A rental firm lends camera aircraft to film crews, surveyors and event organisers. Customers change every few days, few of them are trained mechanics, and the aircraft come back after rough landings and long drives. The firm needs a folding Y6 multirotor: a radio-controlled aircraft with three arms and an upper and a lower rotor on each. It carries one action camera and holds it steady while the aircraft leans.

The aircraft travels in the firm's existing cases with the battery fitted and the propellers off. The customer unfolds it on site. Between rentals, the firm's own staff replace damaged legs with ordinary hand tools. It flies outdoors in dry weather and uses the batteries, propellers and cameras that the firm already stocks.

| Need | Target or limit |
|---|---|
| Yearly volume | 100 |
| Camera | 59 × 41 × 21 mm without lens, 75 g, plug socket in its back |
| Camera movement | roll 30° each way; tilt from 30° up to straight down |
| Battery | 3 cells, 11.1 V, 4,500 mAh, 44 × 106 × 33 mm, EC5 plug |
| Propellers | 254 and 279 mm, 8 mm keyed bore, 7.5 mm hub, M6 nut |
| Mass ready to fly | 2.2 kg at most |
| Room in the case | 700 × 250 × 360 mm high |
| Thrust load | 10 N upward at each rotor |
| Total thrust | at least twice the weight |
| Hover, with 20% of the charge left | at least 7 min |
| Landing | level drop of 100 mm; 1 m/s on one leg |
| Unfolding by one person | 5 min at most |
| Changing a leg | 15 min at most |

**Design reasoning**

**What the loads say**

1. **Landing sizes the structure, not thrust.** Two rotors lift one arm with 20 N. A landing at 1 m/s with 1.97 kg brings 0.985 J. With a leg stiffness of 64 N/mm, an estimate still to be tested, one leg then sees √(2 × 64,000 × 0.985) ≈ 355 N. The 100 mm level drop gives about 290 N on each leg.

**Getting three arms into a narrow case**

2. **The front arms fold forward; the tail arm stays fixed.** Unfolded, the rotors stand 507 mm apart, so the frame cannot enter a 250 mm case. Detachable arms would fit, but customers would part power and signal plugs at every job. Folding backward would be shorter, but the right arm would swing 120° across the side where the battery leads leave. Left and right here are as seen from in front. Forward, each arm swings 57.3° and ends beside the camera. Folded size is 600 mm long and 321 mm high. Width is 181 mm over the frame and about 210 mm with the loop of the battery leads.

3. **Each front arm turns on one M3 bolt and locks with a second, 27 mm further out.** A thumb nut holds the lock bolt. With 0.2 mm of play at each fit, a slack joint lets the rotor move about 3 mm each way, so the nut must be tight before flight. Nothing yet keeps vibration from undoing it, and an arm that works loose in the air can bring the aircraft down on people: each lock nut needs a catch that stops it turning on its bolt and outlasts undoing at every job, and whether bare fingers can work it has to be tried. It must hold at whatever angle the nut comes tight, which is still to be worked out: a pin through a nut with six slots moves in steps of 0.5 / 6 = 0.08 mm, which can leave the joint slack. The model that follows has no such catch, and it can't be released without one.

4. **The rotor sits 228 mm from the pivot.** The 279 mm propeller goes below, where its outer part reaches air outside the upper one's wake. Its tips come within 89 mm of the pivot, and the leg is cut back to leave over 16 mm.

**Arms, plates and legs**

5. **The arms are 19.05 mm square aluminium 6063-T6 tube with a 1.2 mm wall.** Square tube lies flat between the plates and carries the leads inside. The most stressed section is at the lock hole, with a modulus of 377 mm³. Thrust gives 20 N × 201 mm / 377 = 11 MPa. One-leg landing gives 355 × 86 / 377 = 81 MPa, against a yield of about 170 MPa. Sleeves bonded across the tube stop the bolts from crushing it and keep them off the leads.

6. **The two centre plates are 2.4 mm phenolic laminate.** It insulates under the power board and does not screen the radios, as carbon plate would. The bolts, only 27 mm apart, turn a one-leg landing into about 1.1 kN at the pivot and 1.5 kN at the lock bolt. The plates' bending there is to be worked out and then tested; if 2.4 mm is too thin, the plates must be thicker or the bolts further apart.

7. **The legs hang from the arms.** Skids under the body would stand around the camera. Two C-shaped 2.4 mm phenolic plates straddle each tube on two bolts, so a broken leg comes off whole. At the knee, about 20 mm wide, 355 N at a lever of 68 mm gives about 77 MPa, against roughly 100 MPa in bending for cotton-phenolic sheet. The grade must be fixed before the landing test. The hollow of the C also clears the tilt motor's cap by about 2.5 mm when the arms are folded. With its inner bolt out and the arm unfolded, a leg can swing 55° toward the motor.

**Six rotors on three cells**

8. **The motors are bought 2212 outrunners, 850 rpm/V, without gears.** They give 0.011 N m/A after 0.5 A of losses, so 0.16 N m at 15 A and 0.21 at 20 A. At full throttle the upper propellers take an estimated 14 A (0.15 N m) and the lower ones 18.5 A (0.20 N m). The lower motors can hold that only briefly. Each shaft runs in two 3 × 7 × 3 mm ball bearings, and its clip and shims pass the thrust to them.

9. **Motor plates are 1.6 mm phenolic discs, clamped in pairs by three bolts.** The lower motor comes away with its plate once those nuts are off.

10. **The main current has no fuse.** A blown fuse would stop all six motors at once. Full throttle takes 3 × (14 + 18.5) + 2 ≈ 100 A, within the EC5 pair's 120 A. Each 30 A speed controller has its own 30 A plug. The electronics have separate fuses of 3, 2 and 1 A on the power board (not drawn), so a camera fault leaves the flight controller powered.

**A compass near 100 A**

11. **The navigation puck stands on a 132 mm carbon mast.** In a hover, the two battery leads carry 25 A about 15 mm apart. On the deck, 40 mm away, their field would be about 47 µT, as strong as the earth's. At the puck, 180 mm away, it is about 2 µT.

**Holding the camera level**

12. **The gimbal has two direct-drive motors and hangs on four rubber dampers.** A hard landing can work these loose in their holes, and on a later flight gimbal and camera can drop on someone below, so a loop of flat polyester cord also ties the lower damper plate to the upper one and to the bottom plate. Its 5 mm of slack leaves the dampers free, and it is rated at 200 N against the 2 N or so that hangs on it. Servos with gears would add backlash to the picture. The load is balanced to within an estimated 0.001 N m about each axis, against 0.02 N m rated. The roll axis lies 4 mm left of the middle, through the centre of mass of what it carries. A screw in a curved slot stops roll at 42°. A lug and a screw keep the tilt from winding up its lead.

**How the pieces are made at 100 a year**

No piece justifies a mould or a press tool.

- Arms: sawn tube, drilled in a jig, anodised.
- Centre plates, deck, motor plates and leg plates: routed flat, with inside corners that a cutter can reach.
- Gimbal plates, bracket, roll arm and carrier: laser-cut aluminium 5052, with at most one bend each.
- Mast fittings, thumb nuts, tilt hub and motor cap: turned from aluminium 6061 bar. The camera clamp is milled.
- Puck shells and driver cover: printed in PA12.
- Distribution board: etched FR4.
- Bought: motors, speed controllers, cased electronics, dampers, cord, spacers, connectors, straps and screws.

**Leads**

- Supply and signal leads enter each tube through two grommets in 10 mm holes and leave through a lined heel, beside the pivot bolt.
- Two P-clips take the pull of the battery leads off their solder joints.
- The leads to the tilt motor and the camera pass through hollow motor shafts.

**Assembly and service**

1. Bond the sleeves into the tubes. Fit motors, speed controllers and legs to each arm.
2. Build the gimbal, the puck and the deck with its mast.
3. Thread the straps through the bottom plate. Fit the power board and lead clips, then the gimbal, and tie its cord.
4. Lay in the arms and plug in the speed controllers while the frame is open.
5. Fit the top plate, bolts and electronics. Plug the electronics in through the hatch.
6. Fit posts and deck, then strap on the battery. Propellers go on at the site.

The front arms' power plugs stay within reach through two windows in the bottom plate. Over the battery, the tail arm's outer fixing is a tapped sleeve with a short screw from each side, so no bolt end points at the cells.

**Check against the brief**

- Volume of 100: met with processes that need no moulds.
- Camera, battery and propeller fits: met. The 41 mm camera sits in a 41.2 mm clamp and the 44 mm pack in straps 44 mm wide inside. Hub, washer and nut take 7.5 + 1.6 + 5.2 = 14.3 of the 15 mm above the bell.
- Camera movement: 40° of roll each way and tilt from 45° up to 130° down, arms unfolded, which covers the 30° of roll and the 30° up to 90° down. The smallest gap, an estimated 1.6 mm to the lower damper plate, is to be tested; if it closes, that plate must be cut back further.
- Mass: about 1.9 kg plus some 0.1 kg of propellers and nuts, an estimate to be weighed.
- Case: met, 600 × 210 × 321 mm in 700 × 250 × 360 mm.
- Thrust load: the tube is met at 11 MPa against about 170; plates and screws are to be tested.
- Total thrust: an estimated 50 N against 20 N, to be tested.
- Hover: 4.5 Ah × 0.8 / 25 A = 8.6 min, to be tested.
- Landing: to be tested, above all the plates around the arm bolts.
- Unfolding and leg change: to be timed. A leg needs only a cross-head screwdriver and a 5.5 mm spanner.
- Flight by customers who are no mechanics: missed, until the lock nuts of point 3 have their catch.
- Dry weather: suitable, but the frame is open and only bearing shields keep dust out.

Weak spots still open: the lock bolts and nuts come loose in the hand and can be lost, so they need tethers. The gimbal must stay unpowered while the arms are folded, because the camera would meet the legs: its supply needs a switch that only unfolded arms close, and for long drives the case needs a foam block to hold the camera. In level flight, a view wider than about 45° to the right or 55° to the left, as seen from in front, takes in the front propellers. The firm has yet to say how wide its cameras look; if wider than that, the camera must sit further forward.

design.py (build123d, millimetres) builds the pieces and their assembly, and ends with product, the parts list, where each made piece names the folder of its shop programs. Part 1 of 3:

FILE: design.py
from math import cos, degrees, radians, sin, tan

from build123d import *


# Frame. The origin lies under the centre of the rotor triangle; the nose points to -y.
TUBE = 19.05
TUBE_WALL = 1.2
SHEET = 1.6
PLATE = 2.4
ARM_TOP = 145
ARM_MID = ARM_TOP - TUBE / 2
ARM_UNDER = ARM_TOP - TUBE
PLATE_TOP = ARM_TOP + PLATE
BELLY = ARM_UNDER - PLATE
M3_CLEAR, M3_CORE, M2_CLEAR = 3.2, 2.5, 2.2
EDGE = 0.3  # chamfers and lead-ins of turned pieces
WASHER_T = 0.5  # ISO 7089 M3
TAPPING_CLEAR, TAPPING_PILOT = 2.5, 1.7
PIVOT_RADIUS = 64.5
FOLD = 57.3  # from the folded pose to the flying one, where the arms stand 120 degrees apart
FOLD_END = 88.5  # unlocked, an arm swings on until it meets the rear spacer
SPOKES = (210, 330, 90)  # left, right, tail

# Arm, along its own x from the pivot
ARM_HEEL, ARM_NOSE = 8, 15.5
LOCK_PITCH = 27
ROTOR_AT = 228
SPARE_HOLE, SPARE_AT, SPARE_PITCH = 3.6, 120.5, 15.5
ACCESS_HOLE = 6.5  # for the motor screws, and on the rotor axis for the shaft ends
BOLT_SLEEVE, BOLT_SLEEVE_HOLE = (5, M3_CLEAR, 19), 5.1  # bonded across the tube, it keeps each bolt off the leads
# The tail arm's outer sleeve lies over the battery. It is tapped for a screw from each plate, so that no bolt end points at the cells
LEAD_HOLE, LEAD_HOLE_AT = 10, 133  # hidden by the controllers

# Centre plates: distances and half widths of the outline, then bolts, slots and openings
WING_RADIUS, WING_HALF = 98.5, 10.5
NOTCH_X = 73.5
NOSE_HALF, NOSE_Y = 28, -128.5
CHIN_HALF, CHIN_Y = 33.5, -119.5
BODY_BOLTS = [(-68.5, -18.5), (68.5, -18.5), (-41.5, -98.5), (41.5, -98.5)]
GIMBAL_STANDOFFS, GIMBAL_BOLT = [(-42, -55.5), (42, -55.5)], (0, -115)
GIMBAL_HOLES = GIMBAL_STANDOFFS + [GIMBAL_BOLT]
TIE_SLOTS, TIE_SLOT, TIE_SLOT_ANGLE = [(57.5, -73.5), (46, -91)], (7, 3), 57
HATCH, HATCH_Y = (46, 40), 24  # over the outlets for the electronics
PLUG_WINDOW, PLUG_WINDOW_AT = (38, 20, 8), 35  # under the plugs of each front arm
RIBBON_SLOT, RIBBON_AT = (15, 7), (-31, -40)
VIDEO_PORT, VIDEO_PORT_AT = 7, (3, -56.5)
SPACER_D = 6

# Deck
THUMB_NUT_D, THUMB_NUT_H, THUMB_COLLAR_D, THUMB_COLLAR_H = 10, 5, 7, 1.5
POST_H = 17
DECK_Z = PLATE_TOP + THUMB_NUT_H + POST_H
DECK_TOP = DECK_Z + PLATE
DECK_EAR = 6.2
DECK_SIDE = [(DECK_EAR, 64, 1.6), (31.5, 64, 14), (64.4, -38.5, DECK_EAR), (48, -38.5, 3), (28.5, -68.5, 8)]
DECK_SLOTS = [(0, 41.5, 47, 4.5), (0, -53.5, 47, 4.5), (-36, -24, 17, 3.2)]  # x, y, length, width
DECK_LONG_SLOTS = [(27.5, 25, 12, 3.4), (27.5, 2, 18.5, 3.4)]
DECK_WINDOW, DECK_WINDOWS = (4.6, 13.5, 1.6), [(-28.7, 19.5), (-28.7, -1.5)]
DECK_HOLE_PITCH = 70
DECK_PIN_HOLE, DECK_PIN_HOLE_AT = 2.4, (-38, 10.5)

# Leg: distance from the arm's pivot, height above the floor, corner radius
# Above the knee the hollow of the C is cut back for the tips of the lower propeller
LEG_OUTLINE = [(123, 144, 3), (87, 144, 30), (19, 73, 48), (60, 20, 70), (101, 0, 20), (118, 0, 5), (118, 17, 5), (72, 38, 40), (50, 73, 24), (77, 113, 30), (123, 126, 5)]
LEG_LOCK_AT, LEG_PIVOT_AT = 97, 112
LEG_SPACERS = [(107, 13), (63, 36), (54, 94), (78, 120)]
LEG_FOLD = 55

# Motor mount
MOTOR_PLATE_D, MOTOR_PLATE_CIRCLE = 48, 38
MOTOR_PLATE_ANGLES = (-90, 0, 90)
MOTOR_HOLES = (19, 16)  # the M3 pattern of 22 mm outrunners
SHAFT_PORT = 8

# Motor: a bought 2212 outrunner, along its own z from the mounting face
MOTOR_D = 28
BASE_D, BASE_FOOT_D, BASE_H, BASE_CONE_H = 27.6, 25, 4.5, 2
BASE_SHOULDER_D, BASE_TUBE_D, BASE_BORE, BASE_TOP = 10.4, 8.96, 6, 22.9
BASE_VENT, BASE_VENT_RADIUS = 4, 9.5
LEAD_ANGLE, LEAD_NOTCH, LEAD_NOTCH_FROM = 45, 6.4, 7
BEARING_BORE, BEARING_D, BEARING_W, BEARING_INNER_D = 3, 7, 3, 4.3  # 683
BEARING_SEAT = 6.99  # a light press fit against a shoulder
STATOR_D, STATOR_BORE, STATOR_H, STATOR_Z, TEETH = 22, 9, 12, 7.5, 12
STATOR_HUB_D, TOOTH_W, SHOE_D, SHOE_GAP = 11.2, 1.6, 20.4, 1.2
COIL_ROOT, COIL_TIP = (5.7, 2.8, 1.2), (9.8, 4.7, 2)  # radius, width, overhang
POLES, AIR_GAP, MAGNET_W = 14, 0.3, 4.3
RING_BORE, RING_Z, RING_TOP = 26, 5.5, 22
SPIGOT_D, SPIGOT_Z = 26.05, 19.6  # pressed into the flux ring
BELL_RIM_TOP, BELL_CEILING, BELL_TOP, BELL_TOP_D, BELL_BORE = 23.2, 23.4, 26, 25, 22
BELL_SPOKES, VENT_AT, VENT_RADIUS, VENT_FLARE = 5, 7.4, 2.3, 32
BELL_CLOCKS = (85, 0, 80, 30, 36, 50)
# Propellers with the keyed 8 mm bore, 254 mm above and 279 mm below, sit on the bell's crown; the M6 stud takes a 7.5 hub, a washer and a full nut.
# Seen from its own stud every rotor turns the way that tightens a right-hand nut, as the lower ones hang upside down.
BOSS_D, BOSS_TOP = 8, 31.5
BOSS_FLATS = 6.4  # they drive the propeller
STUD_D, STUD_TOP = 6, 41
STUD_RELIEF_D, STUD_RELIEF_W, STUD_TIP = 4.7, 1.6, 0.7
SHAFT_D, SHAFT_HOLE, SHAFT_FOOT, SHAFT_TOP = 3, 2.98, -2.2, 29.2  # pressed home on the floor of its hole in the bell
SHAFT_EDGE, END_FLOAT = 0.2, 0.05
CLIP_GROOVE_D, CLIP_GROOVE_W, CLIP_T, CLIP_D = 2.3, 0.7, 0.6, 6  # DIN 6799
SHIM_T = BELL_CEILING - BASE_TOP  # one on each bearing's inner ring, so that bell and clip stay off the outer rings
CLIP_Z = -SHIM_T - END_FLOAT - CLIP_T
LEAD_SLEEVE_W, LEAD_SLEEVE_H, LEAD_SLEEVE_END = 9, 3.4, 23

# Speed controller: rows of distance along the arm, height, thickness and corner radius of its sleeve
ESC_PAD, ESC_PAD_AT = (31, 18, 2), 168.5
ESC_BODY = 7.2
ESC_OFFSET = TUBE / 2 + ESC_PAD[2] + ESC_BODY / 2
ESC_ROWS = [(134, 21.4, 6.4, 3.1), (135.5, 23.4, 8.4, 4.1), (145.5, 23.4, 8.4, 4.1), (148.5, 23.4, 4.6, 2.2), (150.5, 24.4, 4.6, 1.6), (152.5, 25, ESC_BODY, 1.2), (184.5, 25, ESC_BODY, 1.2), (188, 21, 6.4, 2.8), (194, 17, 6.2, 3)]
ESC_SKIN = 0.3
ESC_BOARD, ESC_BOARD_FROM = (32, 1.2, 23), 152
CAPACITOR_D, CAPACITOR_L, CAPACITOR_PITCH = 7.4, 9.6, 15
BULLET_D, BULLET_PITCH, BULLET_END = 5.4, 5.2, 211

# Distribution board. It stands corner forward, so that an edge with two outlets faces each front arm
BOARD_SIZE, BOARD_T, BOARD_Y, BOARD_TURN, BOARD_HOLE_PITCH, BOARD_CORNER = 50, 2, 8, 45, 40, 3
BOARD_LIFT = 5
BOARD_Z = ARM_UNDER + BOARD_LIFT
INLET_TERMINALS, INLET_HOLE = ((20, -8.5), (20, 8.5)), 4  # plus, minus
OUTLET_TURNS, OUTLET_PITCH = (90, 180, 0), 14.6  # the edges for the left, right and tail arms, and the distance of the two outlets on each
AUX_OUTLETS = {"power": (9.5, 9), "gimbal": (0, 9), "display": (9.5, -1)}
# XT30PW socket, along +y from its pins, and its XT30U plug
XT30, XT30_PITCH, XT30_BODY_FROM, XT30_BODY_TO = (10.2, 5.2), 5, 4, 8
XT30_NOSE, XT30_PLUG_L, XT30_CUP, XT30_LEG, XT30_HOLE = (8.8, 3.8, 6), 10, (2.8, 3.5), 1.6, 1.9
# JST VH socket and plug
VH_BASE, VH_PITCH, VH_POST, VH_HOLE, VH_PLUG_H = (7.9, 6.8, 3.2), 3.96, (1.14, 7.7), 1.7, 13.3
PIN_END = BOARD_T + 1.2  # how far the sockets' pins reach below the board's top

# The battery leads leave the frame at the right: the corners of their ways, with bend radii. From there they turn back under the edge to their socket
MAIN_D = 4  # 10 AWG
MAIN_LEADS = ([(61, 23.5, 135, 30), (82, 12.5, 132, 60), (116, -17, 122), (119.5, 0, 101), (103, 14, 103)],
              [(60, 38.5, 135, 40), (84, 28.5, 130, 35), (96.5, 9, 122.5, 25), (99.5, -14, 115), (102.5, 3, 93)])
# Screwed P-clips take the leads' pull off their solder joints
LEAD_CLIPS, LEAD_CLIP_W, LEAD_CLIP_T, LEAD_CLIP_REACH, LEAD_CLIP_GRIP = ((38, 23.5), (31, 38.5)), 8, BOARD_T / 2, 7.5, 0.2

# Cased electronics, each on foam tape: width, length and height, and the place of the face that is stuck down
TAPE = 1.5
CASE_SIDE, CASE_LID = 2, 1
FC_PAD, FC_PAD_PITCH = 12, (18, 31)
ON_TAPE, UNDER_TAPE = PLATE_TOP + TAPE, BELLY - TAPE
OSD_H = 10.5
FLIP = Rot(180, 0, 0)
CASES = {
    "Display unit": ((54, 40, OSD_H), Pos(0, -91.5, ON_TAPE)),
    "Gimbal controller": ((43, 33, 9.5), Pos(1, -95, ON_TAPE + OSD_H + TAPE)),
    "Flight controller": ((32.5, 45.5, 18.5), Pos(0, -28, ON_TAPE)),
    "Power unit": ((27.5, 39.5, 10), Pos(33, -4, ON_TAPE)),
    "Receiver": ((22, 40, 9), Pos(-33, -5, ON_TAPE)),
    "Transmitter": ((22, 32, 8), Pos(-43, 12, UNDER_TAPE) * FLIP),
    "Status lamp": ((25, 25, 7), Pos(44.5, 10.5, UNDER_TAPE) * FLIP),
}
# Plugs: width, length, height
PLUG_SIZES = {"Latch plug": (15.5, 12, 6.4), "Bus plug": (15.5, 16, 6.4), "Video plug": (9, 10, 6), "Flat lead plug": (13, 3, 4.5), "Servo plugs": (28, 12, 9), "Lead plug": (8, 4, 5), "Video jack": (4.5, 24, 4.5)}
JACK_D, BUS_PLUG_NECK, PLUG_GRIP = 9.4, 5, 0.04
SUPPLY_PORT = (8.4, 0, 5)
# Sockets: case, the way that its face looks (0 is the case's +y, 90 its -x), distance along that face, height in the case, plug
SOCKETS = {
    "gimbal bus": ("Gimbal controller", 0, -9, 4.8, "Latch plug"),
    "gimbal video": ("Gimbal controller", -90, -7.5, 4.8, "Video jack"),
    "gimbal lead": ("Gimbal controller", 90, -5, 4.8, "Flat lead plug"),
    "gimbal supply": ("Gimbal controller", -90, 7.5, 4.8, None),
    "display bus": ("Display unit", -90, -10.5, 5.8, "Bus plug"),
    "display out": ("Display unit", 0, 3, 5.8, "Video plug"),
    "display in": ("Display unit", 90, -1.5, 5.8, "Lead plug"),
    "display supply": ("Display unit", -90, 5.5, 5.8, None),
    "servo bank": ("Flight controller", 0, 0, 9, "Servo plugs"),
    "controller bus": ("Flight controller", 180, 8, 15, "Lead plug"),
    "power bus": ("Power unit", 180, -6, 5, "Lead plug"),
    "power out": ("Power unit", 0, -8.5, 5, "Lead plug"),
    "navigation": ("Power unit", 0, 0, 5, "Lead plug"),
    "power lamp": ("Power unit", -90, 8, 5, "Lead plug"),
    "power supply": ("Power unit", -90, -10, 5, None),
    "receiver": ("Receiver", 0, 0, 5, "Lead plug"),
    "transmitter": ("Transmitter", 0, 0, 4.5, "Lead plug"),
    "lamp": ("Status lamp", 180, 0, 4, "Lead plug"),
}
DISPLAY_PORTS = [(-10.5, 13), (3.5, 5), (15, 7.5)]  # unused, in the front face: x, width
DISPLAY_SWITCH, DISPLAY_SWITCH_Y = (4, 3, 2.5), 7  # the slider in the left face
TIE_W, TIE_T, TIE_TAIL = 2.5, 0.8, 22
BATTERY, BATTERY_Y = (44, 106, 33), 40
BATTERY_PAD, BATTERY_PAD_PORT = (40, 56, 10), 8  # keeps the pack clear of the screw heads
EC5, EC5_PLUG_L, EC5_NOSE, EC5_PITCH, EC5_PIN = (10, 20.5, 22), 14, (7.6, 18, 10), 10.2, 5  # EC5 socket and plug
EC5_MIDDLE, EC5_HEADING = (58, 9, 98), 30  # the pair hangs on its leads under the right edge, with room for two hands
STRAP_W, STRAP_T, STRAP_YS = 16, 1.2, (10, 47.5)
STRAP_SLOT = (18, 3)
BATTERY_TOP = BELLY - BATTERY_PAD[2]

# Mast and navigation puck
MAST_AT = (DECK_HOLE_PITCH / 2, DECK_HOLE_PITCH / 2)
MAST_D, MAST_L, MAST_BORE = 4, 132, 4.1
FOOT_D, FOOT_H, FOOT_SOCKET, FOOT_STUD = 6, 9, 6.5, 6
FOOT_TIP, FOOT_RELIEF = 0.4, (2.3, 1.3)  # M3 stud
MAST_SEAT_ROOT = 1.5
MAST_Z = DECK_TOP + FOOT_H - FOOT_SOCKET
MAST_SEAT_D, MAST_SEAT_T, MAST_SEAT_HUB, MAST_SEAT_H, MAST_SEAT_SOCKET = 22, 1.5, 7, 10, 7
MAST_SEAT_Z = MAST_Z + MAST_L - MAST_SEAT_SOCKET
PUCK_Z = MAST_SEAT_Z + MAST_SEAT_H + 1
PUCK_D, PUCK_H, PUCK_SEAM, PUCK_WALL = 47.5, 11, 4.4, 1.2
PUCK_FLOOR_D, PUCK_CROWN_D = 36, 26
PUCK_BOARD_D, PUCK_BOARD_T, PUCK_SCREW_CIRCLE, PUCK_BOSS_D, PUCK_SCREW_Z, PUCK_PILOT = 41, 1, 33, 5, 2.3, 5
PUCK_NECK_D, PUCK_GROMMET_D, PUCK_GROMMET_L = 4.6, 6.4, 7
PUCK_SPOUT_D, PUCK_SPOUT_L = 7.6, 8
PUCK_PINHOLE, PUCK_PINHOLE_AT = 1, (14.5, 9.5)
GROMMET_SLOT, GROMMET_SLOTS = (0.8, 0.6), (2, 4.4)  # width and depth, and their distances from the rim
GPS_LEAD = 3

# Gimbal. Its pieces are drawn about the point where the roll and tilt axes cross.
GIMBAL_X, GIMBAL_Y, GIMBAL_Z = -4, -103, 66.5  # the roll axis runs through the centre of mass of all that it carries
CAMERA_DIP = 12  # unpowered, the camera looks a little down
THIN, MIDDLE, THICK = 1.52, 1.9, 3.04  # aluminium sheet
DAMPER_X, DAMPER_YS = 26, (-112, -62)
DAMPER_GAP, DAMPER_D, DAMPER_NECK, DAMPER_HEAD, DAMPER_HEAD_H, DAMPER_EAR = 7, 11.5, 6.5, 9, 1.5, 7.5
DAMPER_PORT = 10
CAMERA_BAY, DAMPER_WAIST = (40, 32), (4, 32)  # the lower plate is cut back in front for the rolled camera, and in at each side
UPPER_PLATE_Z = BELLY - THIN
LOWER_PLATE_Z = UPPER_PLATE_Z - DAMPER_GAP - THIN
CORD_AT, CORD_PITCH, CORD_W, CORD_T, CORD_SLACK = (15.5, -62), 8, 2.5, 0.8, 5  # it catches the gimbal if the dampers come out; the slack leaves them free
GM_D, GM_BASE, GM_RING, GM_L = 22.5, 3.3, 1, 13
GM_BASE_CIRCLE, GM_ROTOR_CIRCLE, GM_ENCODER_D, GM_ENCODER_T = 16, 12, 10.8, 1.5
GM_PORT, ROLL_PORT = 11, 6
ROLL_ARM_W, ROLL_ARM_BEND, ROLL_ARM_SIDE, ROLL_ARM_BACK = 14, 5, 37, 31
ROLL_ARM_SLOT = (18, 3)
ROLL_RANGE, ROLL_STOP = 40, 42
ROLL_STOP_AT, ROLL_STOP_LUG, ROLL_STOP_SLOT = 15, 8, 3.4  # an M3 screw on a lug of the roll arm runs in a curved slot of the bracket
BRACKET_FACE = ROLL_ARM_BACK + THICK + GM_L
BRACKET_W, BRACKET_BEND, BRACKET_FLANGE = 30, 3.2, 30
BRACKET_TOP = LOWER_PLATE_Z - GIMBAL_Z
BRACKET_SCREWS = [(-8, 27), (8, 27)]
COVER_SCREWS = [(-10.5, 33), (10.5, 33), (-10.5, 19), (10.5, 19)]
COVER_DEPTH, COVER_TOP, COVER_WALL, DRIVER_AT = 11, 38, 1.2, 26
CAP_L, CAP_EDGE = 10, 0.6
CAP_SCREW_SEAT, CAP_COUNTERBORE, CAP_ROOM = 6, 4, 6.5
HUB_L, HUB_D, HUB_TIP_D, HUB_BORE, HUB_PORT = 7, 21.5, 20, 7, 3
CARRIER_X = -ROLL_ARM_SIDE + GM_L + HUB_L
CAMERA, CAMERA_AT = (59, 21, 41), (17, 0)
CAMERA_FACE = 2.5
LENS_D, LENS_L, LENS_AT = 23, 7.5, (34, 7)
CARRIER_BACK = CAMERA_AT[1] + CAMERA[1] / 2
CARRIER_W, CARRIER_BEND = 20, 2
CLAMP_X, CLAMP_W, CLAMP_LEG, CLAMP_FRONT, CLAMP_GAP = 15.8, 6.35, 4, 1.6, 0.3
CLAMP_THREAD = 5.5  # M2
CLAMP_INSIDE = CAMERA[2] + 0.2
CLAMP_PITCH = CLAMP_INSIDE + CLAMP_LEG
STOP_LUG, STOP_Z = (4, 23.5), 4  # width and reach of the lug that keeps the tilt axis from winding up its lead, and the height of its stop screw
STOP_X = CARRIER_X + MIDDLE / 2
BUS_PORT, BUS_PORT_X = (5, 12), -2
BUS_PLUG, BUS_PLUG_PLAY = (4, 11, 5), 0.1  # width, height and reach of the plug in the camera's back

UP = (Align.CENTER, Align.CENTER, Align.MIN)
DOWN = (Align.CENTER, Align.CENTER, Align.MAX)


def polar(radius, angle):
    return radius * cos(radians(angle)), radius * sin(radians(angle))


def wing(along, across, angle):
    """A point given along and across one of the three spokes."""
    (x, y), (u, v) = polar(along, angle), polar(across, angle + 90)
    return x + u, y + v


def rounded_outline(corners):
    """A face through corners (x, y, radius)."""
    with BuildSketch() as sketch:
        with BuildLine():
            FilletPolyline([c[:2] for c in corners], radius=[c[2] for c in corners], close=True)
        make_face()
    face = sketch.sketch.face()
    return face if face.normal_at().Z > 0 else -face


def both_sides(half):
    return half + [(-x, y, r) for x, y, r in reversed(half)]


def half_section(points):
    """A section for a revolve about z, through points (diameter, z)."""
    with BuildSketch(Plane.XZ) as sketch:
        with BuildLine():
            Polyline([(d / 2, z) for d, z in points], close=True)
        make_face()
    return sketch.sketch


PIVOTS = [polar(PIVOT_RADIUS, a) for a in SPOKES]
LOCKS = [polar(PIVOT_RADIUS + LOCK_PITCH, a) for a in SPOKES]
DAMPERS = [(x, y) for y in DAMPER_YS for x in (-DAMPER_X, DAMPER_X)]
CORD_HOLES = [(CORD_AT[0], CORD_AT[1] + side * CORD_PITCH / 2) for side in (-1, 1)]
BOARD = Pos(0, BOARD_Y, BOARD_Z) * Rot(0, 0, BOARD_TURN)
BOARD_HOLES = [(x * BOARD_HOLE_PITCH / 2, y * BOARD_HOLE_PITCH / 2) for x in (-1, 1) for y in (-1, 1)]
BOARD_SCREWS = [(x, y + BOARD_Y) for x, y in (wing(*at, BOARD_TURN) for at in BOARD_HOLES)]
CLIP_SCREWS = [(x, y + LEAD_CLIP_REACH) for x, y in LEAD_CLIPS]
OUTLETS = [Rot(0, 0, turn) * Pos(side * OUTLET_PITCH / 2, BOARD_SIZE / 2 - XT30_BODY_TO) for turn in OUTLET_TURNS for side in (-1, 1)]
MOTOR_PLATE_HOLES = [polar(MOTOR_PLATE_CIRCLE / 2, a) for a in MOTOR_PLATE_ANGLES]
MOTOR_SCREWS = [(-MOTOR_HOLES[0] / 2, 0), (MOTOR_HOLES[0] / 2, 0)]
MOTOR_TAPS = MOTOR_SCREWS + [(0, -MOTOR_HOLES[1] / 2), (0, MOTOR_HOLES[1] / 2)]
BASE_VENTS = [polar(BASE_VENT_RADIUS, LEAD_ANGLE + a) for a in (90, 180, 270)]
SPARE_HOLES = [SPARE_AT + k * SPARE_PITCH for k in (-1, 0, 1)]
GM_BASE_HOLES = [polar(GM_BASE_CIRCLE / 2, a) for a in (60, 180, 300)]
GM_ROTOR_HOLES = [polar(GM_ROTOR_CIRCLE / 2, a) for a in (60, 180, 300)]
PUCK_SCREWS = [polar(PUCK_SCREW_CIRCLE / 2, a) for a in (45, 135, 225, 315)]
STRAP_X = BATTERY[0] / 2 + STRAP_T / 2
BATTERY_PAD_Y = sum(STRAP_YS) / 2
ROLL_SLOT_HALF = ROLL_STOP - degrees((ROLL_STOP_SLOT - 3) / 2 / ROLL_STOP_AT)
WING = [(WING_HALF, WING_RADIUS, 3), (*wing(WING_RADIUS, WING_HALF, SPOKES[1]), 1), (*wing(WING_RADIUS, -WING_HALF, SPOKES[1]), 1), (NOTCH_X, wing(WING_RADIUS, -WING_HALF, SPOKES[1])[1], 1.6)]


# ---------------------------------------------------------------- frame


def make_arm():
    with BuildPart() as arm:
        with BuildSketch(Plane.YZ.offset(-ARM_HEEL)):
            Rectangle(TUBE, TUBE)
            Rectangle(TUBE - 2 * TUBE_WALL, TUBE - 2 * TUBE_WALL, mode=Mode.SUBTRACT)
        extrude(amount=ARM_HEEL + ROTOR_AT + ARM_NOSE)
        with Locations((0, 0), (LOCK_PITCH, 0)):
            Hole(BOLT_SLEEVE_HOLE / 2)
        with Locations((ROTOR_AT, 0)):
            Hole(ACCESS_HOLE / 2)
        with BuildSketch():
            with Locations([(x, 0) for x in SPARE_HOLES]):
                Circle(SPARE_HOLE / 2)
            with Locations([(ROTOR_AT + x, y) for x, y in MOTOR_SCREWS]):
                Circle(M3_CLEAR / 2)
        extrude(amount=TUBE, mode=Mode.SUBTRACT)
        with BuildSketch():
            with Locations([(ROTOR_AT + x, y) for x, y in MOTOR_SCREWS]):
                Circle(ACCESS_HOLE / 2)
        extrude(amount=-TUBE, mode=Mode.SUBTRACT)
        with BuildSketch(Plane.XZ):
            with Locations((LEG_LOCK_AT, 0), (LEG_PIVOT_AT, 0)):
                Circle(BOLT_SLEEVE_HOLE / 2)
            with Locations((LEAD_HOLE_AT, 0)):
                Circle(LEAD_HOLE / 2)
        extrude(amount=TUBE, both=True, mode=Mode.SUBTRACT)
    return arm.part


def centre_plate_openings():
    """What both centre plates have: bolt holes, slots for cable ties, and the way of the gimbal's flat lead."""
    with BuildSketch() as openings:
        with Locations(PIVOTS + LOCKS + BODY_BOLTS + GIMBAL_HOLES):
            Circle(M3_CLEAR / 2)
        for side in (-1, 1):
            with Locations([(side * x, y) for x, y in TIE_SLOTS]):
                SlotOverall(*TIE_SLOT, rotation=side * TIE_SLOT_ANGLE)
        with Locations(RIBBON_AT):
            SlotOverall(*RIBBON_SLOT)
    return openings.sketch


def make_top_plate():
    with BuildPart() as plate:
        with BuildSketch():
            add(rounded_outline(both_sides(WING + [(NOSE_HALF, NOSE_Y, 5)])))
            add(centre_plate_openings(), mode=Mode.SUBTRACT)
            with Locations((0, HATCH_Y)):
                RectangleRounded(*HATCH, 6, mode=Mode.SUBTRACT)
            with Locations(VIDEO_PORT_AT):
                Circle(VIDEO_PORT / 2, mode=Mode.SUBTRACT)
        extrude(amount=PLATE)
    return plate.part


def make_bottom_plate():
    with BuildPart() as plate:
        with BuildSketch():
            add(rounded_outline(both_sides(WING + [(CHIN_HALF, CHIN_Y, DAMPER_EAR)])))
            add(centre_plate_openings(), mode=Mode.SUBTRACT)
            with Locations(BOARD_SCREWS + CLIP_SCREWS + CORD_HOLES):
                Circle(M3_CLEAR / 2, mode=Mode.SUBTRACT)
            with Locations(DAMPERS):
                Circle(DAMPER_PORT / 2, mode=Mode.SUBTRACT)
            with Locations([Pos(0, BOARD_Y) * Rot(0, 0, BOARD_TURN + turn) * Pos(0, PLUG_WINDOW_AT) for turn in OUTLET_TURNS[:2]]):
                RectangleRounded(*PLUG_WINDOW, mode=Mode.SUBTRACT)
            with Locations([(x, y) for x in (-STRAP_X, STRAP_X) for y in STRAP_YS]):
                SlotOverall(*STRAP_SLOT, rotation=90, mode=Mode.SUBTRACT)
        extrude(amount=PLATE)
    return plate.part


def make_deck():
    with BuildPart() as deck:
        with BuildSketch():
            add(rounded_outline(both_sides([(DECK_EAR, PIVOT_RADIUS + DECK_EAR + 0.3, 5)] + DECK_SIDE)))
            with Locations(PIVOTS):
                Circle(M3_CLEAR / 2, mode=Mode.SUBTRACT)
            with GridLocations(DECK_HOLE_PITCH, DECK_HOLE_PITCH, 2, 2):
                Circle(M3_CLEAR / 2, mode=Mode.SUBTRACT)
            for slots, turn in ((DECK_SLOTS, 0), (DECK_LONG_SLOTS, 90)):
                for x, y, length, width in slots:
                    with Locations((x, y)):
                        SlotOverall(length, width, rotation=turn, mode=Mode.SUBTRACT)
            with Locations(DECK_WINDOWS):
                RectangleRounded(*DECK_WINDOW, mode=Mode.SUBTRACT)
            with Locations(DECK_PIN_HOLE_AT):
                Circle(DECK_PIN_HOLE / 2, mode=Mode.SUBTRACT)
        extrude(amount=PLATE)
    return deck.part


def make_motor_plate():
    with BuildPart() as plate:
        with BuildSketch():
            Circle(MOTOR_PLATE_D / 2)
            Circle(SHAFT_PORT / 2, mode=Mode.SUBTRACT)
            with Locations(MOTOR_PLATE_HOLES + MOTOR_TAPS):
                Circle(M3_CLEAR / 2, mode=Mode.SUBTRACT)
        extrude(amount=SHEET)
    return plate.part


def make_leg_plate():
    with BuildPart() as plate:
        with BuildSketch():
            add(rounded_outline(LEG_OUTLINE))
            with Locations([(LEG_LOCK_AT, ARM_MID), (LEG_PIVOT_AT, ARM_MID)] + LEG_SPACERS):
                Circle(M3_CLEAR / 2, mode=Mode.SUBTRACT)
        extrude(amount=PLATE)
    return plate.part


def make_spacer(bore, length):
    """A stock round spacer, or with a bore of 3 a standoff that is tapped right through."""
    with BuildPart() as spacer:
        revolve(half_section([(SPACER_D - 2 * EDGE, 0), (SPACER_D, EDGE), (SPACER_D, length - EDGE), (SPACER_D - 2 * EDGE, length), (bore, length), (bore, 0)]), Axis.Z)
    return spacer.part


def make_thumb_nut():
    """Tapped M3; the collar bears on the plate. The rim is knurled on the lathe and drawn plain"""
    with BuildPart() as nut:
        revolve(half_section([(3, 0), (THUMB_COLLAR_D, 0), (THUMB_COLLAR_D, THUMB_COLLAR_H), (THUMB_NUT_D - 2 * EDGE, THUMB_COLLAR_H), (THUMB_NUT_D, THUMB_COLLAR_H + EDGE),
                              (THUMB_NUT_D, THUMB_NUT_H), (3, THUMB_NUT_H)]), Axis.Z)
    return nut.part


def make_lead_grommet():
    with BuildPart() as grommet:
        bore, lip = LEAD_HOLE - 2, LEAD_HOLE + 2.5
        revolve(half_section([(bore, -1), (lip, -1), (lip, 0), (LEAD_HOLE, 0), (LEAD_HOLE, TUBE_WALL), (lip, TUBE_WALL), (lip, TUBE_WALL + 1), (bore, TUBE_WALL + 1)]), Axis.Z)
    return grommet.part


def make_heel_bush():
    """Lines the tube's sawn end where the leads come out; along +z from that end into the tube"""
    inside = TUBE - 2 * TUBE_WALL
    with BuildPart() as bush:
        Box(inside + 0.1, inside + 0.1, 4, align=UP)
        Box(TUBE - 0.6, TUBE - 0.6, 0.8, align=DOWN)
        Box(inside - 2, inside - 2, 10, mode=Mode.SUBTRACT)
    return bush.part


# ---------------------------------------------------------------- motor


def lead_notch():
    with BuildSketch() as notch:
        with Locations(polar(LEAD_NOTCH_FROM + MOTOR_D / 4, LEAD_ANGLE)):
            RectangleRounded(MOTOR_D / 2, LEAD_NOTCH, 2.5, rotation=LEAD_ANGLE)
    return notch.sketch


def make_motor_base():
    with BuildPart() as base:
        upper_seat = BASE_TOP - BEARING_W
        revolve(half_section([(BEARING_SEAT + 2 * EDGE, 0), (BASE_FOOT_D, 0), (BASE_D, BASE_CONE_H), (BASE_D, BASE_H), (BASE_SHOULDER_D, BASE_H), (BASE_SHOULDER_D, STATOR_Z),
                              (BASE_TUBE_D, STATOR_Z), (BASE_TUBE_D, BASE_TOP - EDGE), (BASE_TUBE_D - 2 * EDGE, BASE_TOP), (BEARING_SEAT + 2 * EDGE, BASE_TOP), (BEARING_SEAT, BASE_TOP - EDGE),
                              (BEARING_SEAT, upper_seat), (BASE_BORE, upper_seat), (BASE_BORE, BEARING_W), (BEARING_SEAT, BEARING_W), (BEARING_SEAT, EDGE)]), Axis.Z)
        with BuildSketch():
            with Locations(MOTOR_TAPS):
                Circle(3 / 2)
            with Locations(BASE_VENTS):
                Circle(BASE_VENT / 2)
            add(lead_notch())
        extrude(amount=BASE_H, mode=Mode.SUBTRACT)
    return base.part


def bell_vent():
    """One of the flared openings between the spokes, along +x."""
    reach = MOTOR_D / 2 + 2
    touch_x, touch_y = polar(VENT_RADIUS, 90 + VENT_FLARE)
    root = (VENT_AT + touch_x, touch_y)
    mouth = (reach, touch_y + (reach - root[0]) * tan(radians(VENT_FLARE)))
    with BuildSketch() as vent:
        with BuildLine():
            Polyline((root[0], -root[1]), (mouth[0], -mouth[1]), mouth, root)
            ThreePointArc(root, (VENT_AT - VENT_RADIUS, 0), (root[0], -root[1]))
        make_face()
    return vent.sketch


def make_bell():
    with BuildPart() as bell:
        revolve(half_section([(0, STUD_TOP), (STUD_D - 2 * STUD_TIP, STUD_TOP), (STUD_D, STUD_TOP - STUD_TIP), (STUD_D, BOSS_TOP + STUD_RELIEF_W), (STUD_RELIEF_D, BOSS_TOP + STUD_RELIEF_W),
                              (STUD_RELIEF_D, BOSS_TOP), (BOSS_D - 2 * EDGE, BOSS_TOP), (BOSS_D, BOSS_TOP - EDGE), (BOSS_D, BELL_TOP), (BELL_TOP_D, BELL_TOP), (MOTOR_D, BELL_RIM_TOP), (MOTOR_D, RING_TOP),
                              (SPIGOT_D, RING_TOP), (SPIGOT_D, SPIGOT_Z + EDGE), (SPIGOT_D - 2 * EDGE, SPIGOT_Z), (BELL_BORE, SPIGOT_Z), (BELL_BORE, BELL_CEILING),
                              (SHAFT_HOLE, BELL_CEILING), (SHAFT_HOLE, SHAFT_TOP), (0, SHAFT_TOP)]), Axis.Z)
        with BuildSketch(Plane.XY.offset(BELL_RIM_TOP)):
            with PolarLocations(0, BELL_SPOKES):
                add(bell_vent())
        extrude(amount=BELL_TOP - BELL_RIM_TOP, mode=Mode.SUBTRACT)
        with BuildSketch(Plane.XY.offset(BELL_TOP)):
            with GridLocations(0, BOSS_FLATS + BOSS_D, 1, 2):
                Rectangle(BOSS_D, BOSS_D)
        extrude(amount=BOSS_TOP - BELL_TOP, mode=Mode.SUBTRACT)
    return bell.part


def make_flux_ring():
    with BuildPart() as ring:
        revolve(half_section([(RING_BORE, RING_Z), (MOTOR_D, RING_Z), (MOTOR_D, RING_TOP), (RING_BORE + 2 * EDGE, RING_TOP), (RING_BORE, RING_TOP - EDGE)]), Axis.Z)
    return ring.part


def make_motor_shaft():
    with BuildPart() as shaft:
        groove_top = CLIP_Z + CLIP_GROOVE_W
        revolve(half_section([(0, SHAFT_FOOT), (SHAFT_D - 2 * SHAFT_EDGE, SHAFT_FOOT), (SHAFT_D, SHAFT_FOOT + SHAFT_EDGE), (SHAFT_D, CLIP_Z), (CLIP_GROOVE_D, CLIP_Z),
                              (CLIP_GROOVE_D, groove_top), (SHAFT_D, groove_top), (SHAFT_D, SHAFT_TOP - EDGE), (SHAFT_D - 2 * EDGE, SHAFT_TOP), (0, SHAFT_TOP)]), Axis.Z)
    return shaft.part


def magnet_ring(bore, outside, poles, width):
    """Arc magnets in alternating polarity, joined by their bond line."""
    with BuildSketch() as ring:
        with PolarLocations((bore + outside) / 4, poles):
            Rectangle(outside - bore, width)
        Circle(outside / 2 - 0.2, mode=Mode.INTERSECT)
        with BuildSketch():
            Circle(outside / 2)
            Circle(outside / 2 - 0.3, mode=Mode.SUBTRACT)
        Circle(bore / 2, mode=Mode.SUBTRACT)
    return ring.sketch


def make_magnet_set():
    with BuildPart() as magnets:
        with BuildSketch(Plane.XY.offset(STATOR_Z)):
            add(magnet_ring(STATOR_D + 2 * AIR_GAP, RING_BORE - 0.06, POLES, MAGNET_W))
        extrude(amount=STATOR_H)
    return magnets.part


def make_stator_core():
    with BuildPart() as core:
        with BuildSketch(Plane.XY.offset(STATOR_Z)):
            Circle(STATOR_D / 2)
            Circle(SHOE_D / 2, mode=Mode.SUBTRACT)
            with PolarLocations(STATOR_D / 2, TEETH, start_angle=180 / TEETH):
                Rectangle(4, SHOE_GAP, mode=Mode.SUBTRACT)
            with PolarLocations((STATOR_HUB_D + SHOE_D) / 4, TEETH):
                Rectangle((SHOE_D - STATOR_HUB_D) / 2 + 0.4, TOOTH_W)
            Circle(STATOR_HUB_D / 2)
            Circle(STATOR_BORE / 2, mode=Mode.SUBTRACT)
        extrude(amount=STATOR_H)
    return core.part


def make_winding():
    with BuildPart() as coil:
        for radius, width, overhang in (COIL_ROOT, COIL_TIP):
            with BuildSketch(Plane.YZ.offset(radius)):
                SlotOverall(STATOR_H + 2 * overhang, width, rotation=90)
        loft(ruled=True)
        Box(STATOR_D, TOOTH_W, STATOR_H, mode=Mode.SUBTRACT)
    with BuildPart() as winding:
        with Locations((0, 0, STATOR_Z + STATOR_H / 2)):
            with PolarLocations(0, TEETH):
                add(coil.part)
        crossover = 2 * COIL_ROOT[0] + 1
        revolve(half_section([(crossover, STATOR_Z - 1.8), (crossover + 2, STATOR_Z - 1.8), (crossover + 2, STATOR_Z - 0.8), (crossover, STATOR_Z - 0.8)]), Axis.Z)
    return winding.part


def make_lead_sleeve():
    """Heat-shrink sleeve over the three phase leads, from under the winding out through the base's notch."""
    with BuildPart() as sleeve:
        for along, width in ((LEAD_NOTCH_FROM + 1, 4), (LEAD_NOTCH_FROM + 3, LEAD_NOTCH - 0.4), (MOTOR_D / 2 + 0.2, LEAD_NOTCH - 0.4), (MOTOR_D / 2 + 1.5, LEAD_SLEEVE_W), (LEAD_SLEEVE_END, LEAD_SLEEVE_W)):
            with BuildSketch(Plane.YZ.offset(along)):
                with Locations((0, LEAD_SLEEVE_H / 2 + 0.2)):
                    RectangleRounded(width, LEAD_SLEEVE_H, 1.5)
        loft(ruled=True)
        with Locations((COIL_TIP[0] - 0.6, 0, 2)):
            Box(2, 3, STATOR_Z - COIL_TIP[2] - 2, align=UP)
    return sleeve.part


def make_ring(outside, bore, width):
    with BuildPart() as ring:
        Cylinder(outside / 2, width, align=UP)
        Hole(bore / 2)
    return ring.part


def make_clip():
    with BuildPart() as clip:
        with BuildSketch():
            Circle(CLIP_D / 2)
            Circle(CLIP_GROOVE_D / 2, mode=Mode.SUBTRACT)
            Rectangle(CLIP_D, 0.85 * CLIP_GROOVE_D, align=(Align.MIN, Align.CENTER), mode=Mode.SUBTRACT)
        extrude(amount=CLIP_T)
    return clip.part


# ---------------------------------------------------------------- speed controller, along the arm's x, its heat plate outward, toward +y


def controller_skin(inset):
    with BuildPart() as skin:
        for k, (along, height, thickness, corner) in enumerate(ESC_ROWS):
            with BuildSketch(Plane.YZ.offset(along + inset * ((k == 0) - (k == len(ESC_ROWS) - 1)))):
                RectangleRounded(thickness - 2 * inset, height - 2 * inset, corner - inset)
        loft(ruled=True)
    return skin.part


def make_controller_sleeve():
    with BuildPart() as sleeve:
        add(controller_skin(0))
        for start, end, d in ((ESC_ROWS[-1][0] - 0.1, BULLET_END - 9, BULLET_D), (BULLET_END - 9, BULLET_END - 5, BULLET_D + 0.6), (BULLET_END - 5, BULLET_END, BULLET_D - 0.8)):
            with BuildSketch(Plane.YZ.offset(start)):
                with GridLocations(0, BULLET_PITCH, 1, 3):
                    Circle(d / 2)
            extrude(amount=end - start)
        add(controller_skin(ESC_SKIN), mode=Mode.SUBTRACT)
        with BuildSketch(Plane.YZ.offset(ESC_ROWS[0][0])):
            with GridLocations(0, CAPACITOR_PITCH, 1, 2):
                Circle(CAPACITOR_D / 2 - 1)
        extrude(amount=1, mode=Mode.SUBTRACT)
        with Locations((ESC_ROWS[0][0], 0.6, 0)):
            Box(14, 6, 6.4, align=(Align.CENTER, Align.MAX, Align.CENTER), mode=Mode.SUBTRACT)
    return sleeve.part


def make_controller_board():
    """Processor and regulator on one face, six transistors on the other"""
    with BuildPart() as board:
        with Locations((ESC_BOARD_FROM + ESC_BOARD[0] / 2, 0, 0)):
            Box(*ESC_BOARD)
            with Locations(Plane.XZ.offset(-0.6)):
                with GridLocations(8, 7, 2, 3):
                    Box(6, 5, 1.2, align=DOWN)
            with Locations((-3, -1.2, 3)):
                Box(7, 1.2, 7)
            with Locations((8, -1.5, -5)):
                Box(6, 1.8, 6)
    return board.part


def make_controller_capacitor():
    """Lies in line with the board, on its two leads."""
    start = ESC_ROWS[1][0] + 0.2
    with BuildPart() as capacitor:
        with BuildSketch(Plane.YZ.offset(start)):
            Circle(CAPACITOR_D / 2)
        extrude(amount=CAPACITOR_L)
        with BuildSketch(Plane.YZ.offset(start + CAPACITOR_L)):
            with GridLocations(0, 3.5, 1, 2):
                Circle(0.3)
        extrude(amount=ESC_BOARD_FROM - start - CAPACITOR_L)
    return capacitor.part


def make_heat_plate():
    with BuildPart() as plate:
        with Locations((ESC_PAD_AT, 1.8, 0)):
            Box(30, ESC_BODY / 2 - ESC_SKIN - 1.8, 22, align=(Align.CENTER, Align.MIN, Align.CENTER))
    return plate.part


def make_pad(width, length, thickness):
    """Foam tape, sticky on both faces; the battery's pad is sticky on its upper face only."""
    with BuildPart() as pad:
        with BuildSketch():
            RectangleRounded(width, length, 1)
        extrude(amount=thickness)
    return pad.part


def make_controller_pad():
    return make_pad(*ESC_PAD)


def make_box_pad():
    return make_pad(36, 26, TAPE)


def make_small_pad():
    return make_pad(18, 22, TAPE)


def make_mounting_pad():
    return make_pad(FC_PAD, FC_PAD, TAPE)


def make_battery_pad():
    """With a hole for the head of the board's rear screw."""
    with BuildPart() as pad:
        add(make_pad(*BATTERY_PAD))
        with Locations((0, max(y for _, y in BOARD_SCREWS) - BATTERY_PAD_Y)):
            Hole(BATTERY_PAD_PORT / 2)
    return pad.part


def make_seat_pad():
    with BuildPart() as pad:
        Cylinder(MAST_SEAT_D / 2, 1, align=UP)
    return pad.part


# ---------------------------------------------------------------- electronics


def make_distribution_board():
    with BuildPart() as board:
        with BuildSketch():
            RectangleRounded(BOARD_SIZE, BOARD_SIZE, BOARD_CORNER)
            with Locations(BOARD_HOLES):
                Circle(M3_CLEAR / 2, mode=Mode.SUBTRACT)
            with Locations(*INLET_TERMINALS):
                Circle(INLET_HOLE / 2, mode=Mode.SUBTRACT)
            with Locations(OUTLETS):
                with GridLocations(XT30_PITCH, 0, 2, 1):
                    Circle(XT30_HOLE / 2, mode=Mode.SUBTRACT)
            with Locations(*AUX_OUTLETS.values()):
                with GridLocations(VH_PITCH, 0, 2, 1):
                    Circle(VH_HOLE / 2, mode=Mode.SUBTRACT)
        extrude(amount=BOARD_T)
    return board.part


def make_lead_clip():
    """A P-clip round a lead that runs along x, drawn from the underside of its two tabs"""
    radius = MAIN_D / 2 + LEAD_CLIP_T
    with BuildPart() as clip:
        with BuildSketch(Plane.YZ):
            Rectangle(LEAD_CLIP_REACH + LEAD_CLIP_W / 2, 2 * LEAD_CLIP_T, align=(Align.MIN, Align.MIN))
            with Locations((0, LEAD_CLIP_T + radius)):
                Circle(radius)
                Circle((MAIN_D - LEAD_CLIP_GRIP) / 2, mode=Mode.SUBTRACT)
        extrude(amount=LEAD_CLIP_W / 2, both=True)
        with Locations((0, LEAD_CLIP_REACH)):
            Hole(M3_CLEAR / 2)
    return clip.part


def keyed_section(width, height):
    """The outline that keys an XT30 or EC5 pair: the two corners at -x are cut off."""
    with BuildSketch() as section:
        Rectangle(width, height)
        chamfer(section.vertices().group_by(Axis.X)[0], height / 4)
    return section.sketch


XT30_MOUTH = Plane((0, XT30_BODY_TO, XT30[1] / 2), x_dir=(1, 0, 0), z_dir=(0, 1, 0))


def make_controller_socket():
    """Lies on the board, with its two legs bent down behind it; plus is at +x."""
    with BuildPart() as socket:
        with BuildSketch(XT30_MOUTH):
            Rectangle(*XT30)
        extrude(amount=XT30_BODY_FROM - XT30_BODY_TO)
        with BuildSketch(XT30_MOUTH):
            add(keyed_section(*XT30_NOSE[:2]))
        extrude(amount=XT30_NOSE[2])
        with GridLocations(XT30_PITCH, 0, 2, 1):
            with Locations((0, 0, XT30[1] / 2)):
                Cylinder(XT30_LEG / 2, XT30[1] / 2 + PIN_END, align=DOWN)
            with Locations((0, -1, XT30[1] / 2)):
                Box(2, XT30_BODY_FROM + 1, XT30_LEG, align=(Align.CENTER, Align.MIN, Align.CENTER))
    return socket.part


def make_controller_plug():
    """On a speed controller's supply leads; drawn where it sits on its socket."""
    with BuildPart() as plug:
        with BuildSketch(XT30_MOUTH):
            add(keyed_section(*XT30))
        extrude(amount=XT30_PLUG_L)
        with BuildSketch(XT30_MOUTH):
            add(keyed_section(XT30_NOSE[0] - PLUG_GRIP, XT30_NOSE[1] - PLUG_GRIP))
        extrude(amount=XT30_NOSE[2], mode=Mode.SUBTRACT)
        with BuildSketch(XT30_MOUTH.offset(XT30_PLUG_L)):
            with GridLocations(XT30_PITCH, 0, 2, 1):
                Circle(XT30_CUP[0] / 2)
        extrude(amount=XT30_CUP[1])
    return plug.part


def make_supply_socket():
    """Two square posts, plus at -x, and the wall that the plug's latch catches."""
    with BuildPart() as socket:
        Box(*VH_BASE, align=UP)
        with GridLocations(VH_PITCH, 0, 2, 1):
            with Locations((0, 0, -PIN_END)):
                Box(VH_POST[0], VH_POST[0], PIN_END + VH_BASE[2] + VH_POST[1], align=UP)
        with Locations((0, VH_BASE[1] / 2, 0)):
            Box(VH_PITCH, 1, VH_BASE[2] + VH_POST[1], align=(Align.CENTER, Align.MIN, Align.MIN))
    return socket.part


def make_supply_plug():
    with BuildPart() as plug:
        with Locations((0, 0, VH_BASE[2])):
            Box(VH_BASE[0], VH_BASE[1] - 0.2, VH_PLUG_H, align=UP)
            with GridLocations(VH_PITCH, 0, 2, 1):
                Box(VH_POST[0] - PLUG_GRIP, VH_POST[0] - PLUG_GRIP, VH_POST[1] + 0.5, align=UP, mode=Mode.SUBTRACT)
        chamfer(plug.faces().sort_by(Axis.Z)[-1].edges(), 0.5)
    return plug.part


def socket_place(socket):
    """A socket on its case's face, in the case's frame, with +y pointing out."""
    case, angle, along, height, _ = SOCKETS[socket]
    return Rot(0, 0, angle) * Pos(along, CASES[case][0][0 if angle % 180 else 1] / 2, height)


def make_tongue(size, grip=0):
    """The keyed part of a plug that enters its socket, which is narrower by grip."""
    with BuildPart() as tongue:
        Box(size[0] - 2 - grip, CASE_SIDE, size[2] - 2 - grip, align=(Align.CENTER, Align.MAX, Align.CENTER))
        chamfer(tongue.edges().filter_by(Axis.Y).group_by(Axis.Z)[0], 0.4)
    return tongue.part


def make_case(name, edge=0.6):
    width, length, height = CASES[name][0]
    with BuildPart() as case:
        with BuildSketch():
            RectangleRounded(width, length, 2)
        extrude(amount=height)
        chamfer(case.faces().sort_by(Axis.Z)[-1].edges(), edge)
        with BuildSketch(Plane.XY.offset(CASE_LID)):
            RectangleRounded(width - 2 * CASE_SIDE, length - 2 * CASE_SIDE, 0.2)
        extrude(amount=height - 2 * CASE_LID, mode=Mode.SUBTRACT)
        for socket, (owner, *_, plug) in SOCKETS.items():
            if owner == name:
                with Locations(socket_place(socket)):
                    add(make_tongue(PLUG_SIZES.get(plug, SUPPLY_PORT), PLUG_GRIP), mode=Mode.SUBTRACT)
    return case.part


def make_case_board(name):
    """The board in a case, on four feet, with its processor and a row of parts at each end"""
    width, length = (size - 2 * CASE_SIDE - 0.6 for size in CASES[name][0][:2])
    with BuildPart() as board:
        with Locations((0, 0, CASE_LID)):
            with GridLocations(width - 4, length - 4, 2, 2):
                Box(3, 3, 0.6, align=UP)
        with Locations((0, 0, CASE_LID + 0.6)):
            Box(width, length, 1.2, align=UP)
        with Locations((0, 0, CASE_LID + 1.8)):
            Box(7, 7, 1.4, align=UP)
            with GridLocations(5, length - 8, 3, 2):
                Box(3.5, 4, 2.4, align=UP)
    return board.part


def make_display_case():
    width, length, height = CASES["Display unit"][0]
    with BuildPart() as case:
        add(make_case("Display unit", 1.2))
        for x, port in DISPLAY_PORTS:
            with Locations((x, -length / 2, height / 2)):
                Box(port, 3, 3, mode=Mode.SUBTRACT)
        with Locations((-width / 2, -2, height), (width / 2, -2, height)):
            Box(3, 22, 3, mode=Mode.SUBTRACT)
        with Locations((1.5 - width / 2, DISPLAY_SWITCH_Y, height - 1.5)):
            Box(*DISPLAY_SWITCH, align=(Align.MAX, Align.CENTER, Align.CENTER))
    return case.part


def make_plug(name, neck=0):
    """A moulded plug along +y from its socket's face, with a strain relief."""
    width, length, height = PLUG_SIZES[name]
    with BuildPart() as plug:
        with BuildSketch(Plane.XZ):
            RectangleRounded(width, height, height / 4)
        extrude(amount=-length)
        chamfer(plug.faces().sort_by(Axis.Y)[-1].edges(), height / 6)
        add(make_tongue(PLUG_SIZES[name]))
        if neck:
            with BuildSketch(Plane.XZ.offset(-length)):
                Circle(height / 3 - 0.1)
            extrude(amount=-neck)
    return plug.part

def make_latch_plug():
    lid = CASES["Gimbal controller"][0][2] - SOCKETS["gimbal bus"][3]
    with BuildPart() as plug:
        add(make_plug("Latch plug"))
        with BuildSketch(Plane.YZ):
            Polygon((-5.5, lid), (2, lid), (2, 3), (7, 3), (7, lid + 0.4), (5, lid + 1.2), (-5.5, lid + 1.2), align=None)
        extrude(amount=3, both=True)
    return plug.part


def make_jack_plug():
    neck, length, _ = PLUG_SIZES["Video jack"]
    with BuildPart() as barrel:
        revolve(half_section([(0, 0), (neck, 0), (neck, 1), (JACK_D - 1, 1), (JACK_D - 1, 5.5), (JACK_D, 5.5), (JACK_D, 17), (6.5, 20.5), (5, 20.5), (5, length), (0, length)]), Axis.Z)
        with BuildSketch(Plane.XY.offset(6.5)):
            with PolarLocations(JACK_D / 2, 14):
                Rectangle(0.6, 0.6, rotation=45)
        extrude(amount=9.5, mode=Mode.SUBTRACT)
    with BuildPart() as plug:
        add(barrel.part, rotation=(-90, 0, 0))
        add(make_tongue(PLUG_SIZES["Video jack"]))
    return plug.part


def make_plug_tie():
    """Round the neck of the bus plug, which lies along y; its tail is left uncut."""
    neck = PLUG_SIZES["Bus plug"][2] / 3 - 0.1
    with BuildPart() as tie:
        with BuildSketch(Plane.XZ):
            with Locations((-neck, neck)):
                Rectangle(3, 3)
                Rectangle(TIE_TAIL, TIE_T, align=(Align.MAX, Align.CENTER))
            Circle(neck + TIE_T)
            Circle(neck, mode=Mode.SUBTRACT)
        extrude(amount=TIE_W / 2, both=True)
    return tie.part


def ec5_nose(grip=0):
    with BuildPart() as nose:
        with BuildSketch():
            add(keyed_section(EC5_NOSE[1] - grip, EC5_NOSE[0] - grip))
            with GridLocations(EC5_PITCH, 0, 2, 1):
                Circle(EC5_PIN / 2, mode=Mode.SUBTRACT)
        extrude(amount=EC5_NOSE[2])
    return nose.part


def make_battery_plug():
    with BuildPart() as plug:
        with BuildSketch():
            add(keyed_section(EC5[1], EC5[0]))
        extrude(amount=-EC5_PLUG_L)
        add(ec5_nose())
    return plug.part


def make_battery_socket():
    with BuildPart() as socket:
        with BuildSketch():
            add(keyed_section(EC5[1], EC5[0]))
        extrude(amount=EC5[2])
        add(ec5_nose(PLUG_GRIP), mode=Mode.SUBTRACT)
    return socket.part


def make_antenna():
    with BuildPart() as antenna:
        revolve(half_section([(0, 0), (8, 0), (8, 10), (6, 14), (5, 48), (3, 50), (0, 50)]), Axis.Z)
    return antenna.part


def make_battery():
    with BuildPart() as battery:
        Box(*BATTERY, align=DOWN)
        fillet(battery.edges().filter_by(Axis.Y), 3)
    return battery.part


def make_strap():
    """Hook-and-loop strap round the battery and over the bottom plate, drawn from the battery's top."""
    height = BATTERY[2] + BATTERY_PAD[2] + PLATE
    with BuildPart() as strap:
        with BuildSketch(Plane.XZ):
            with Locations((0, height / 2 - BATTERY[2])):
                RectangleRounded(BATTERY[0] + 2 * STRAP_T, height + 2 * STRAP_T, 0.8 + STRAP_T)
                RectangleRounded(BATTERY[0], height, 0.8, mode=Mode.SUBTRACT)
        extrude(amount=STRAP_W / 2, both=True)
    return strap.part


# ---------------------------------------------------------------- mast and puck


def make_mast_foot():
    with BuildPart() as foot:
        floor, (relief_d, relief_w) = FOOT_H - FOOT_SOCKET, FOOT_RELIEF
        revolve(half_section([(0, -FOOT_STUD), (3 - 2 * FOOT_TIP, -FOOT_STUD), (3, FOOT_TIP - FOOT_STUD), (3, -relief_w), (relief_d, -relief_w), (relief_d, 0), (FOOT_D, 0),
                              (FOOT_D, FOOT_H - EDGE), (FOOT_D - 2 * EDGE, FOOT_H), (MAST_BORE, FOOT_H), (MAST_BORE, floor), (0, floor)]), Axis.Z)
    return foot.part


def make_mast():
    with BuildPart() as mast:
        Cylinder(MAST_D / 2, MAST_L, align=UP)
        chamfer(mast.edges().filter_by(GeomType.CIRCLE), 0.3)
    return mast.part


def make_mast_seat():
    with BuildPart() as seat:
        under = MAST_SEAT_H - MAST_SEAT_T
        revolve(half_section([(MAST_BORE, 0), (MAST_SEAT_HUB - 2 * EDGE, 0), (MAST_SEAT_HUB, EDGE), (MAST_SEAT_HUB, under - MAST_SEAT_ROOT), (MAST_SEAT_HUB + 2 * MAST_SEAT_ROOT, under),
                              (MAST_SEAT_D, under), (MAST_SEAT_D, MAST_SEAT_H), (0, MAST_SEAT_H), (0, MAST_SEAT_SOCKET), (MAST_BORE, MAST_SEAT_SOCKET)]), Axis.Z)
    return seat.part


def puck_section(inset, upper):
    """Half of the puck above or below its seam; inset gives the room inside."""
    rim = PUCK_D / 2 - inset
    with BuildSketch(Plane.XZ) as section:
        with BuildLine():
            if upper:
                top, shoulder = PUCK_H - inset, (rim - 2.2 + 0.5 * inset, PUCK_SEAM + 3.6 - 0.8 * inset)
                Polyline((rim, PUCK_SEAM), (0, PUCK_SEAM), (0, top), (PUCK_CROWN_D / 2, top))
                crown = TangentArc((PUCK_CROWN_D / 2, top), shoulder, tangent=(1, 0))
                TangentArc(shoulder, (rim, PUCK_SEAM), tangent=crown % 1)
            else:
                Polyline((rim, PUCK_SEAM), (0, PUCK_SEAM), (0, inset), (PUCK_FLOOR_D / 2, inset))
                TangentArc((PUCK_FLOOR_D / 2, inset), (rim, PUCK_SEAM), tangent=(1, 0))
        make_face()
    return section.sketch


def puck_port():
    with BuildSketch(Plane.XZ.offset(PUCK_D / 2 - 2.4)) as port:
        with Locations((0, PUCK_SEAM)):
            Circle(PUCK_NECK_D / 2)
    return port.sketch


def puck_spout(upper):
    """Half of the swelling at the rim that holds the grommet."""
    with BuildPart() as spout:
        with BuildSketch(Plane.XZ.offset(PUCK_D / 2)):
            with Locations((0, PUCK_SEAM)):
                Circle(PUCK_SPOUT_D / 2)
                Rectangle(PUCK_SPOUT_D, PUCK_SPOUT_D, align=(Align.CENTER, Align.MIN if upper else Align.MAX), mode=Mode.INTERSECT)
        extrude(amount=-PUCK_SPOUT_L)
        revolve(puck_section(PUCK_WALL, upper), Axis.Z, mode=Mode.SUBTRACT)
    return spout.part


def make_puck_top():
    with BuildPart() as shell:
        revolve(puck_section(0, True), Axis.Z)
        revolve(puck_section(PUCK_WALL, True), Axis.Z, mode=Mode.SUBTRACT)
        with Locations([(x, y, PUCK_SEAM) for x, y in PUCK_SCREWS]):
            Cylinder(PUCK_BOSS_D / 2, PUCK_H, align=UP)
            Cylinder(TAPPING_PILOT / 2, PUCK_PILOT, align=UP, mode=Mode.SUBTRACT)
        revolve(puck_section(0, True), Axis.Z, mode=Mode.INTERSECT)
        add(puck_spout(True))
        with Locations(PUCK_PINHOLE_AT):
            Hole(PUCK_PINHOLE / 2)
        extrude(puck_port(), amount=4, mode=Mode.SUBTRACT)
    return shell.part


def make_puck_bottom():
    with BuildPart() as shell:
        revolve(puck_section(0, False), Axis.Z)
        revolve(puck_section(PUCK_WALL, False), Axis.Z, mode=Mode.SUBTRACT)
        add(puck_spout(False))
        with Locations([(x, y, 0.8) for x, y in PUCK_SCREWS]):
            Cylinder(PUCK_BOSS_D / 2 + 0.8, PUCK_SEAM - PUCK_BOARD_T - 0.8, align=UP)
        with Locations(PUCK_SCREWS):
            Cylinder(4.6 / 2, PUCK_SCREW_Z, align=UP, mode=Mode.SUBTRACT)
            Hole(TAPPING_CLEAR / 2)
        extrude(puck_port(), amount=4, mode=Mode.SUBTRACT)
    return shell.part


def make_navigation_board():
    """Round board with the receiver and compass beneath it"""
    with BuildPart() as board:
        with Locations((0, 0, PUCK_SEAM)):
            Cylinder(PUCK_BOARD_D / 2, PUCK_BOARD_T, align=DOWN)
        with Locations(PUCK_SCREWS):
            Hole(TAPPING_CLEAR / 2)
        with Locations((0, -PUCK_BOARD_D / 2, 0)):
            Box(9, 5, 2 * PUCK_H, mode=Mode.SUBTRACT)
        with Locations((0, 0, PUCK_SEAM - PUCK_BOARD_T)):
            with Locations((0, 4, 0)):
                Box(16, 12, 1.9, align=DOWN)
            with Locations((-8, -6, 0), (8, -6, 0)):
                Box(3, 3, 1, align=DOWN)
            with Locations((0, -15, 0)):
                Box(8, 4, 1.9, align=DOWN)
    return board.part


def make_patch_antenna():
    with BuildPart() as patch:
        with BuildSketch(Plane.XY.offset(PUCK_SEAM)):
            RectangleRounded(25, 25, 3, rotation=45)
        extrude(amount=3)
    return patch.part
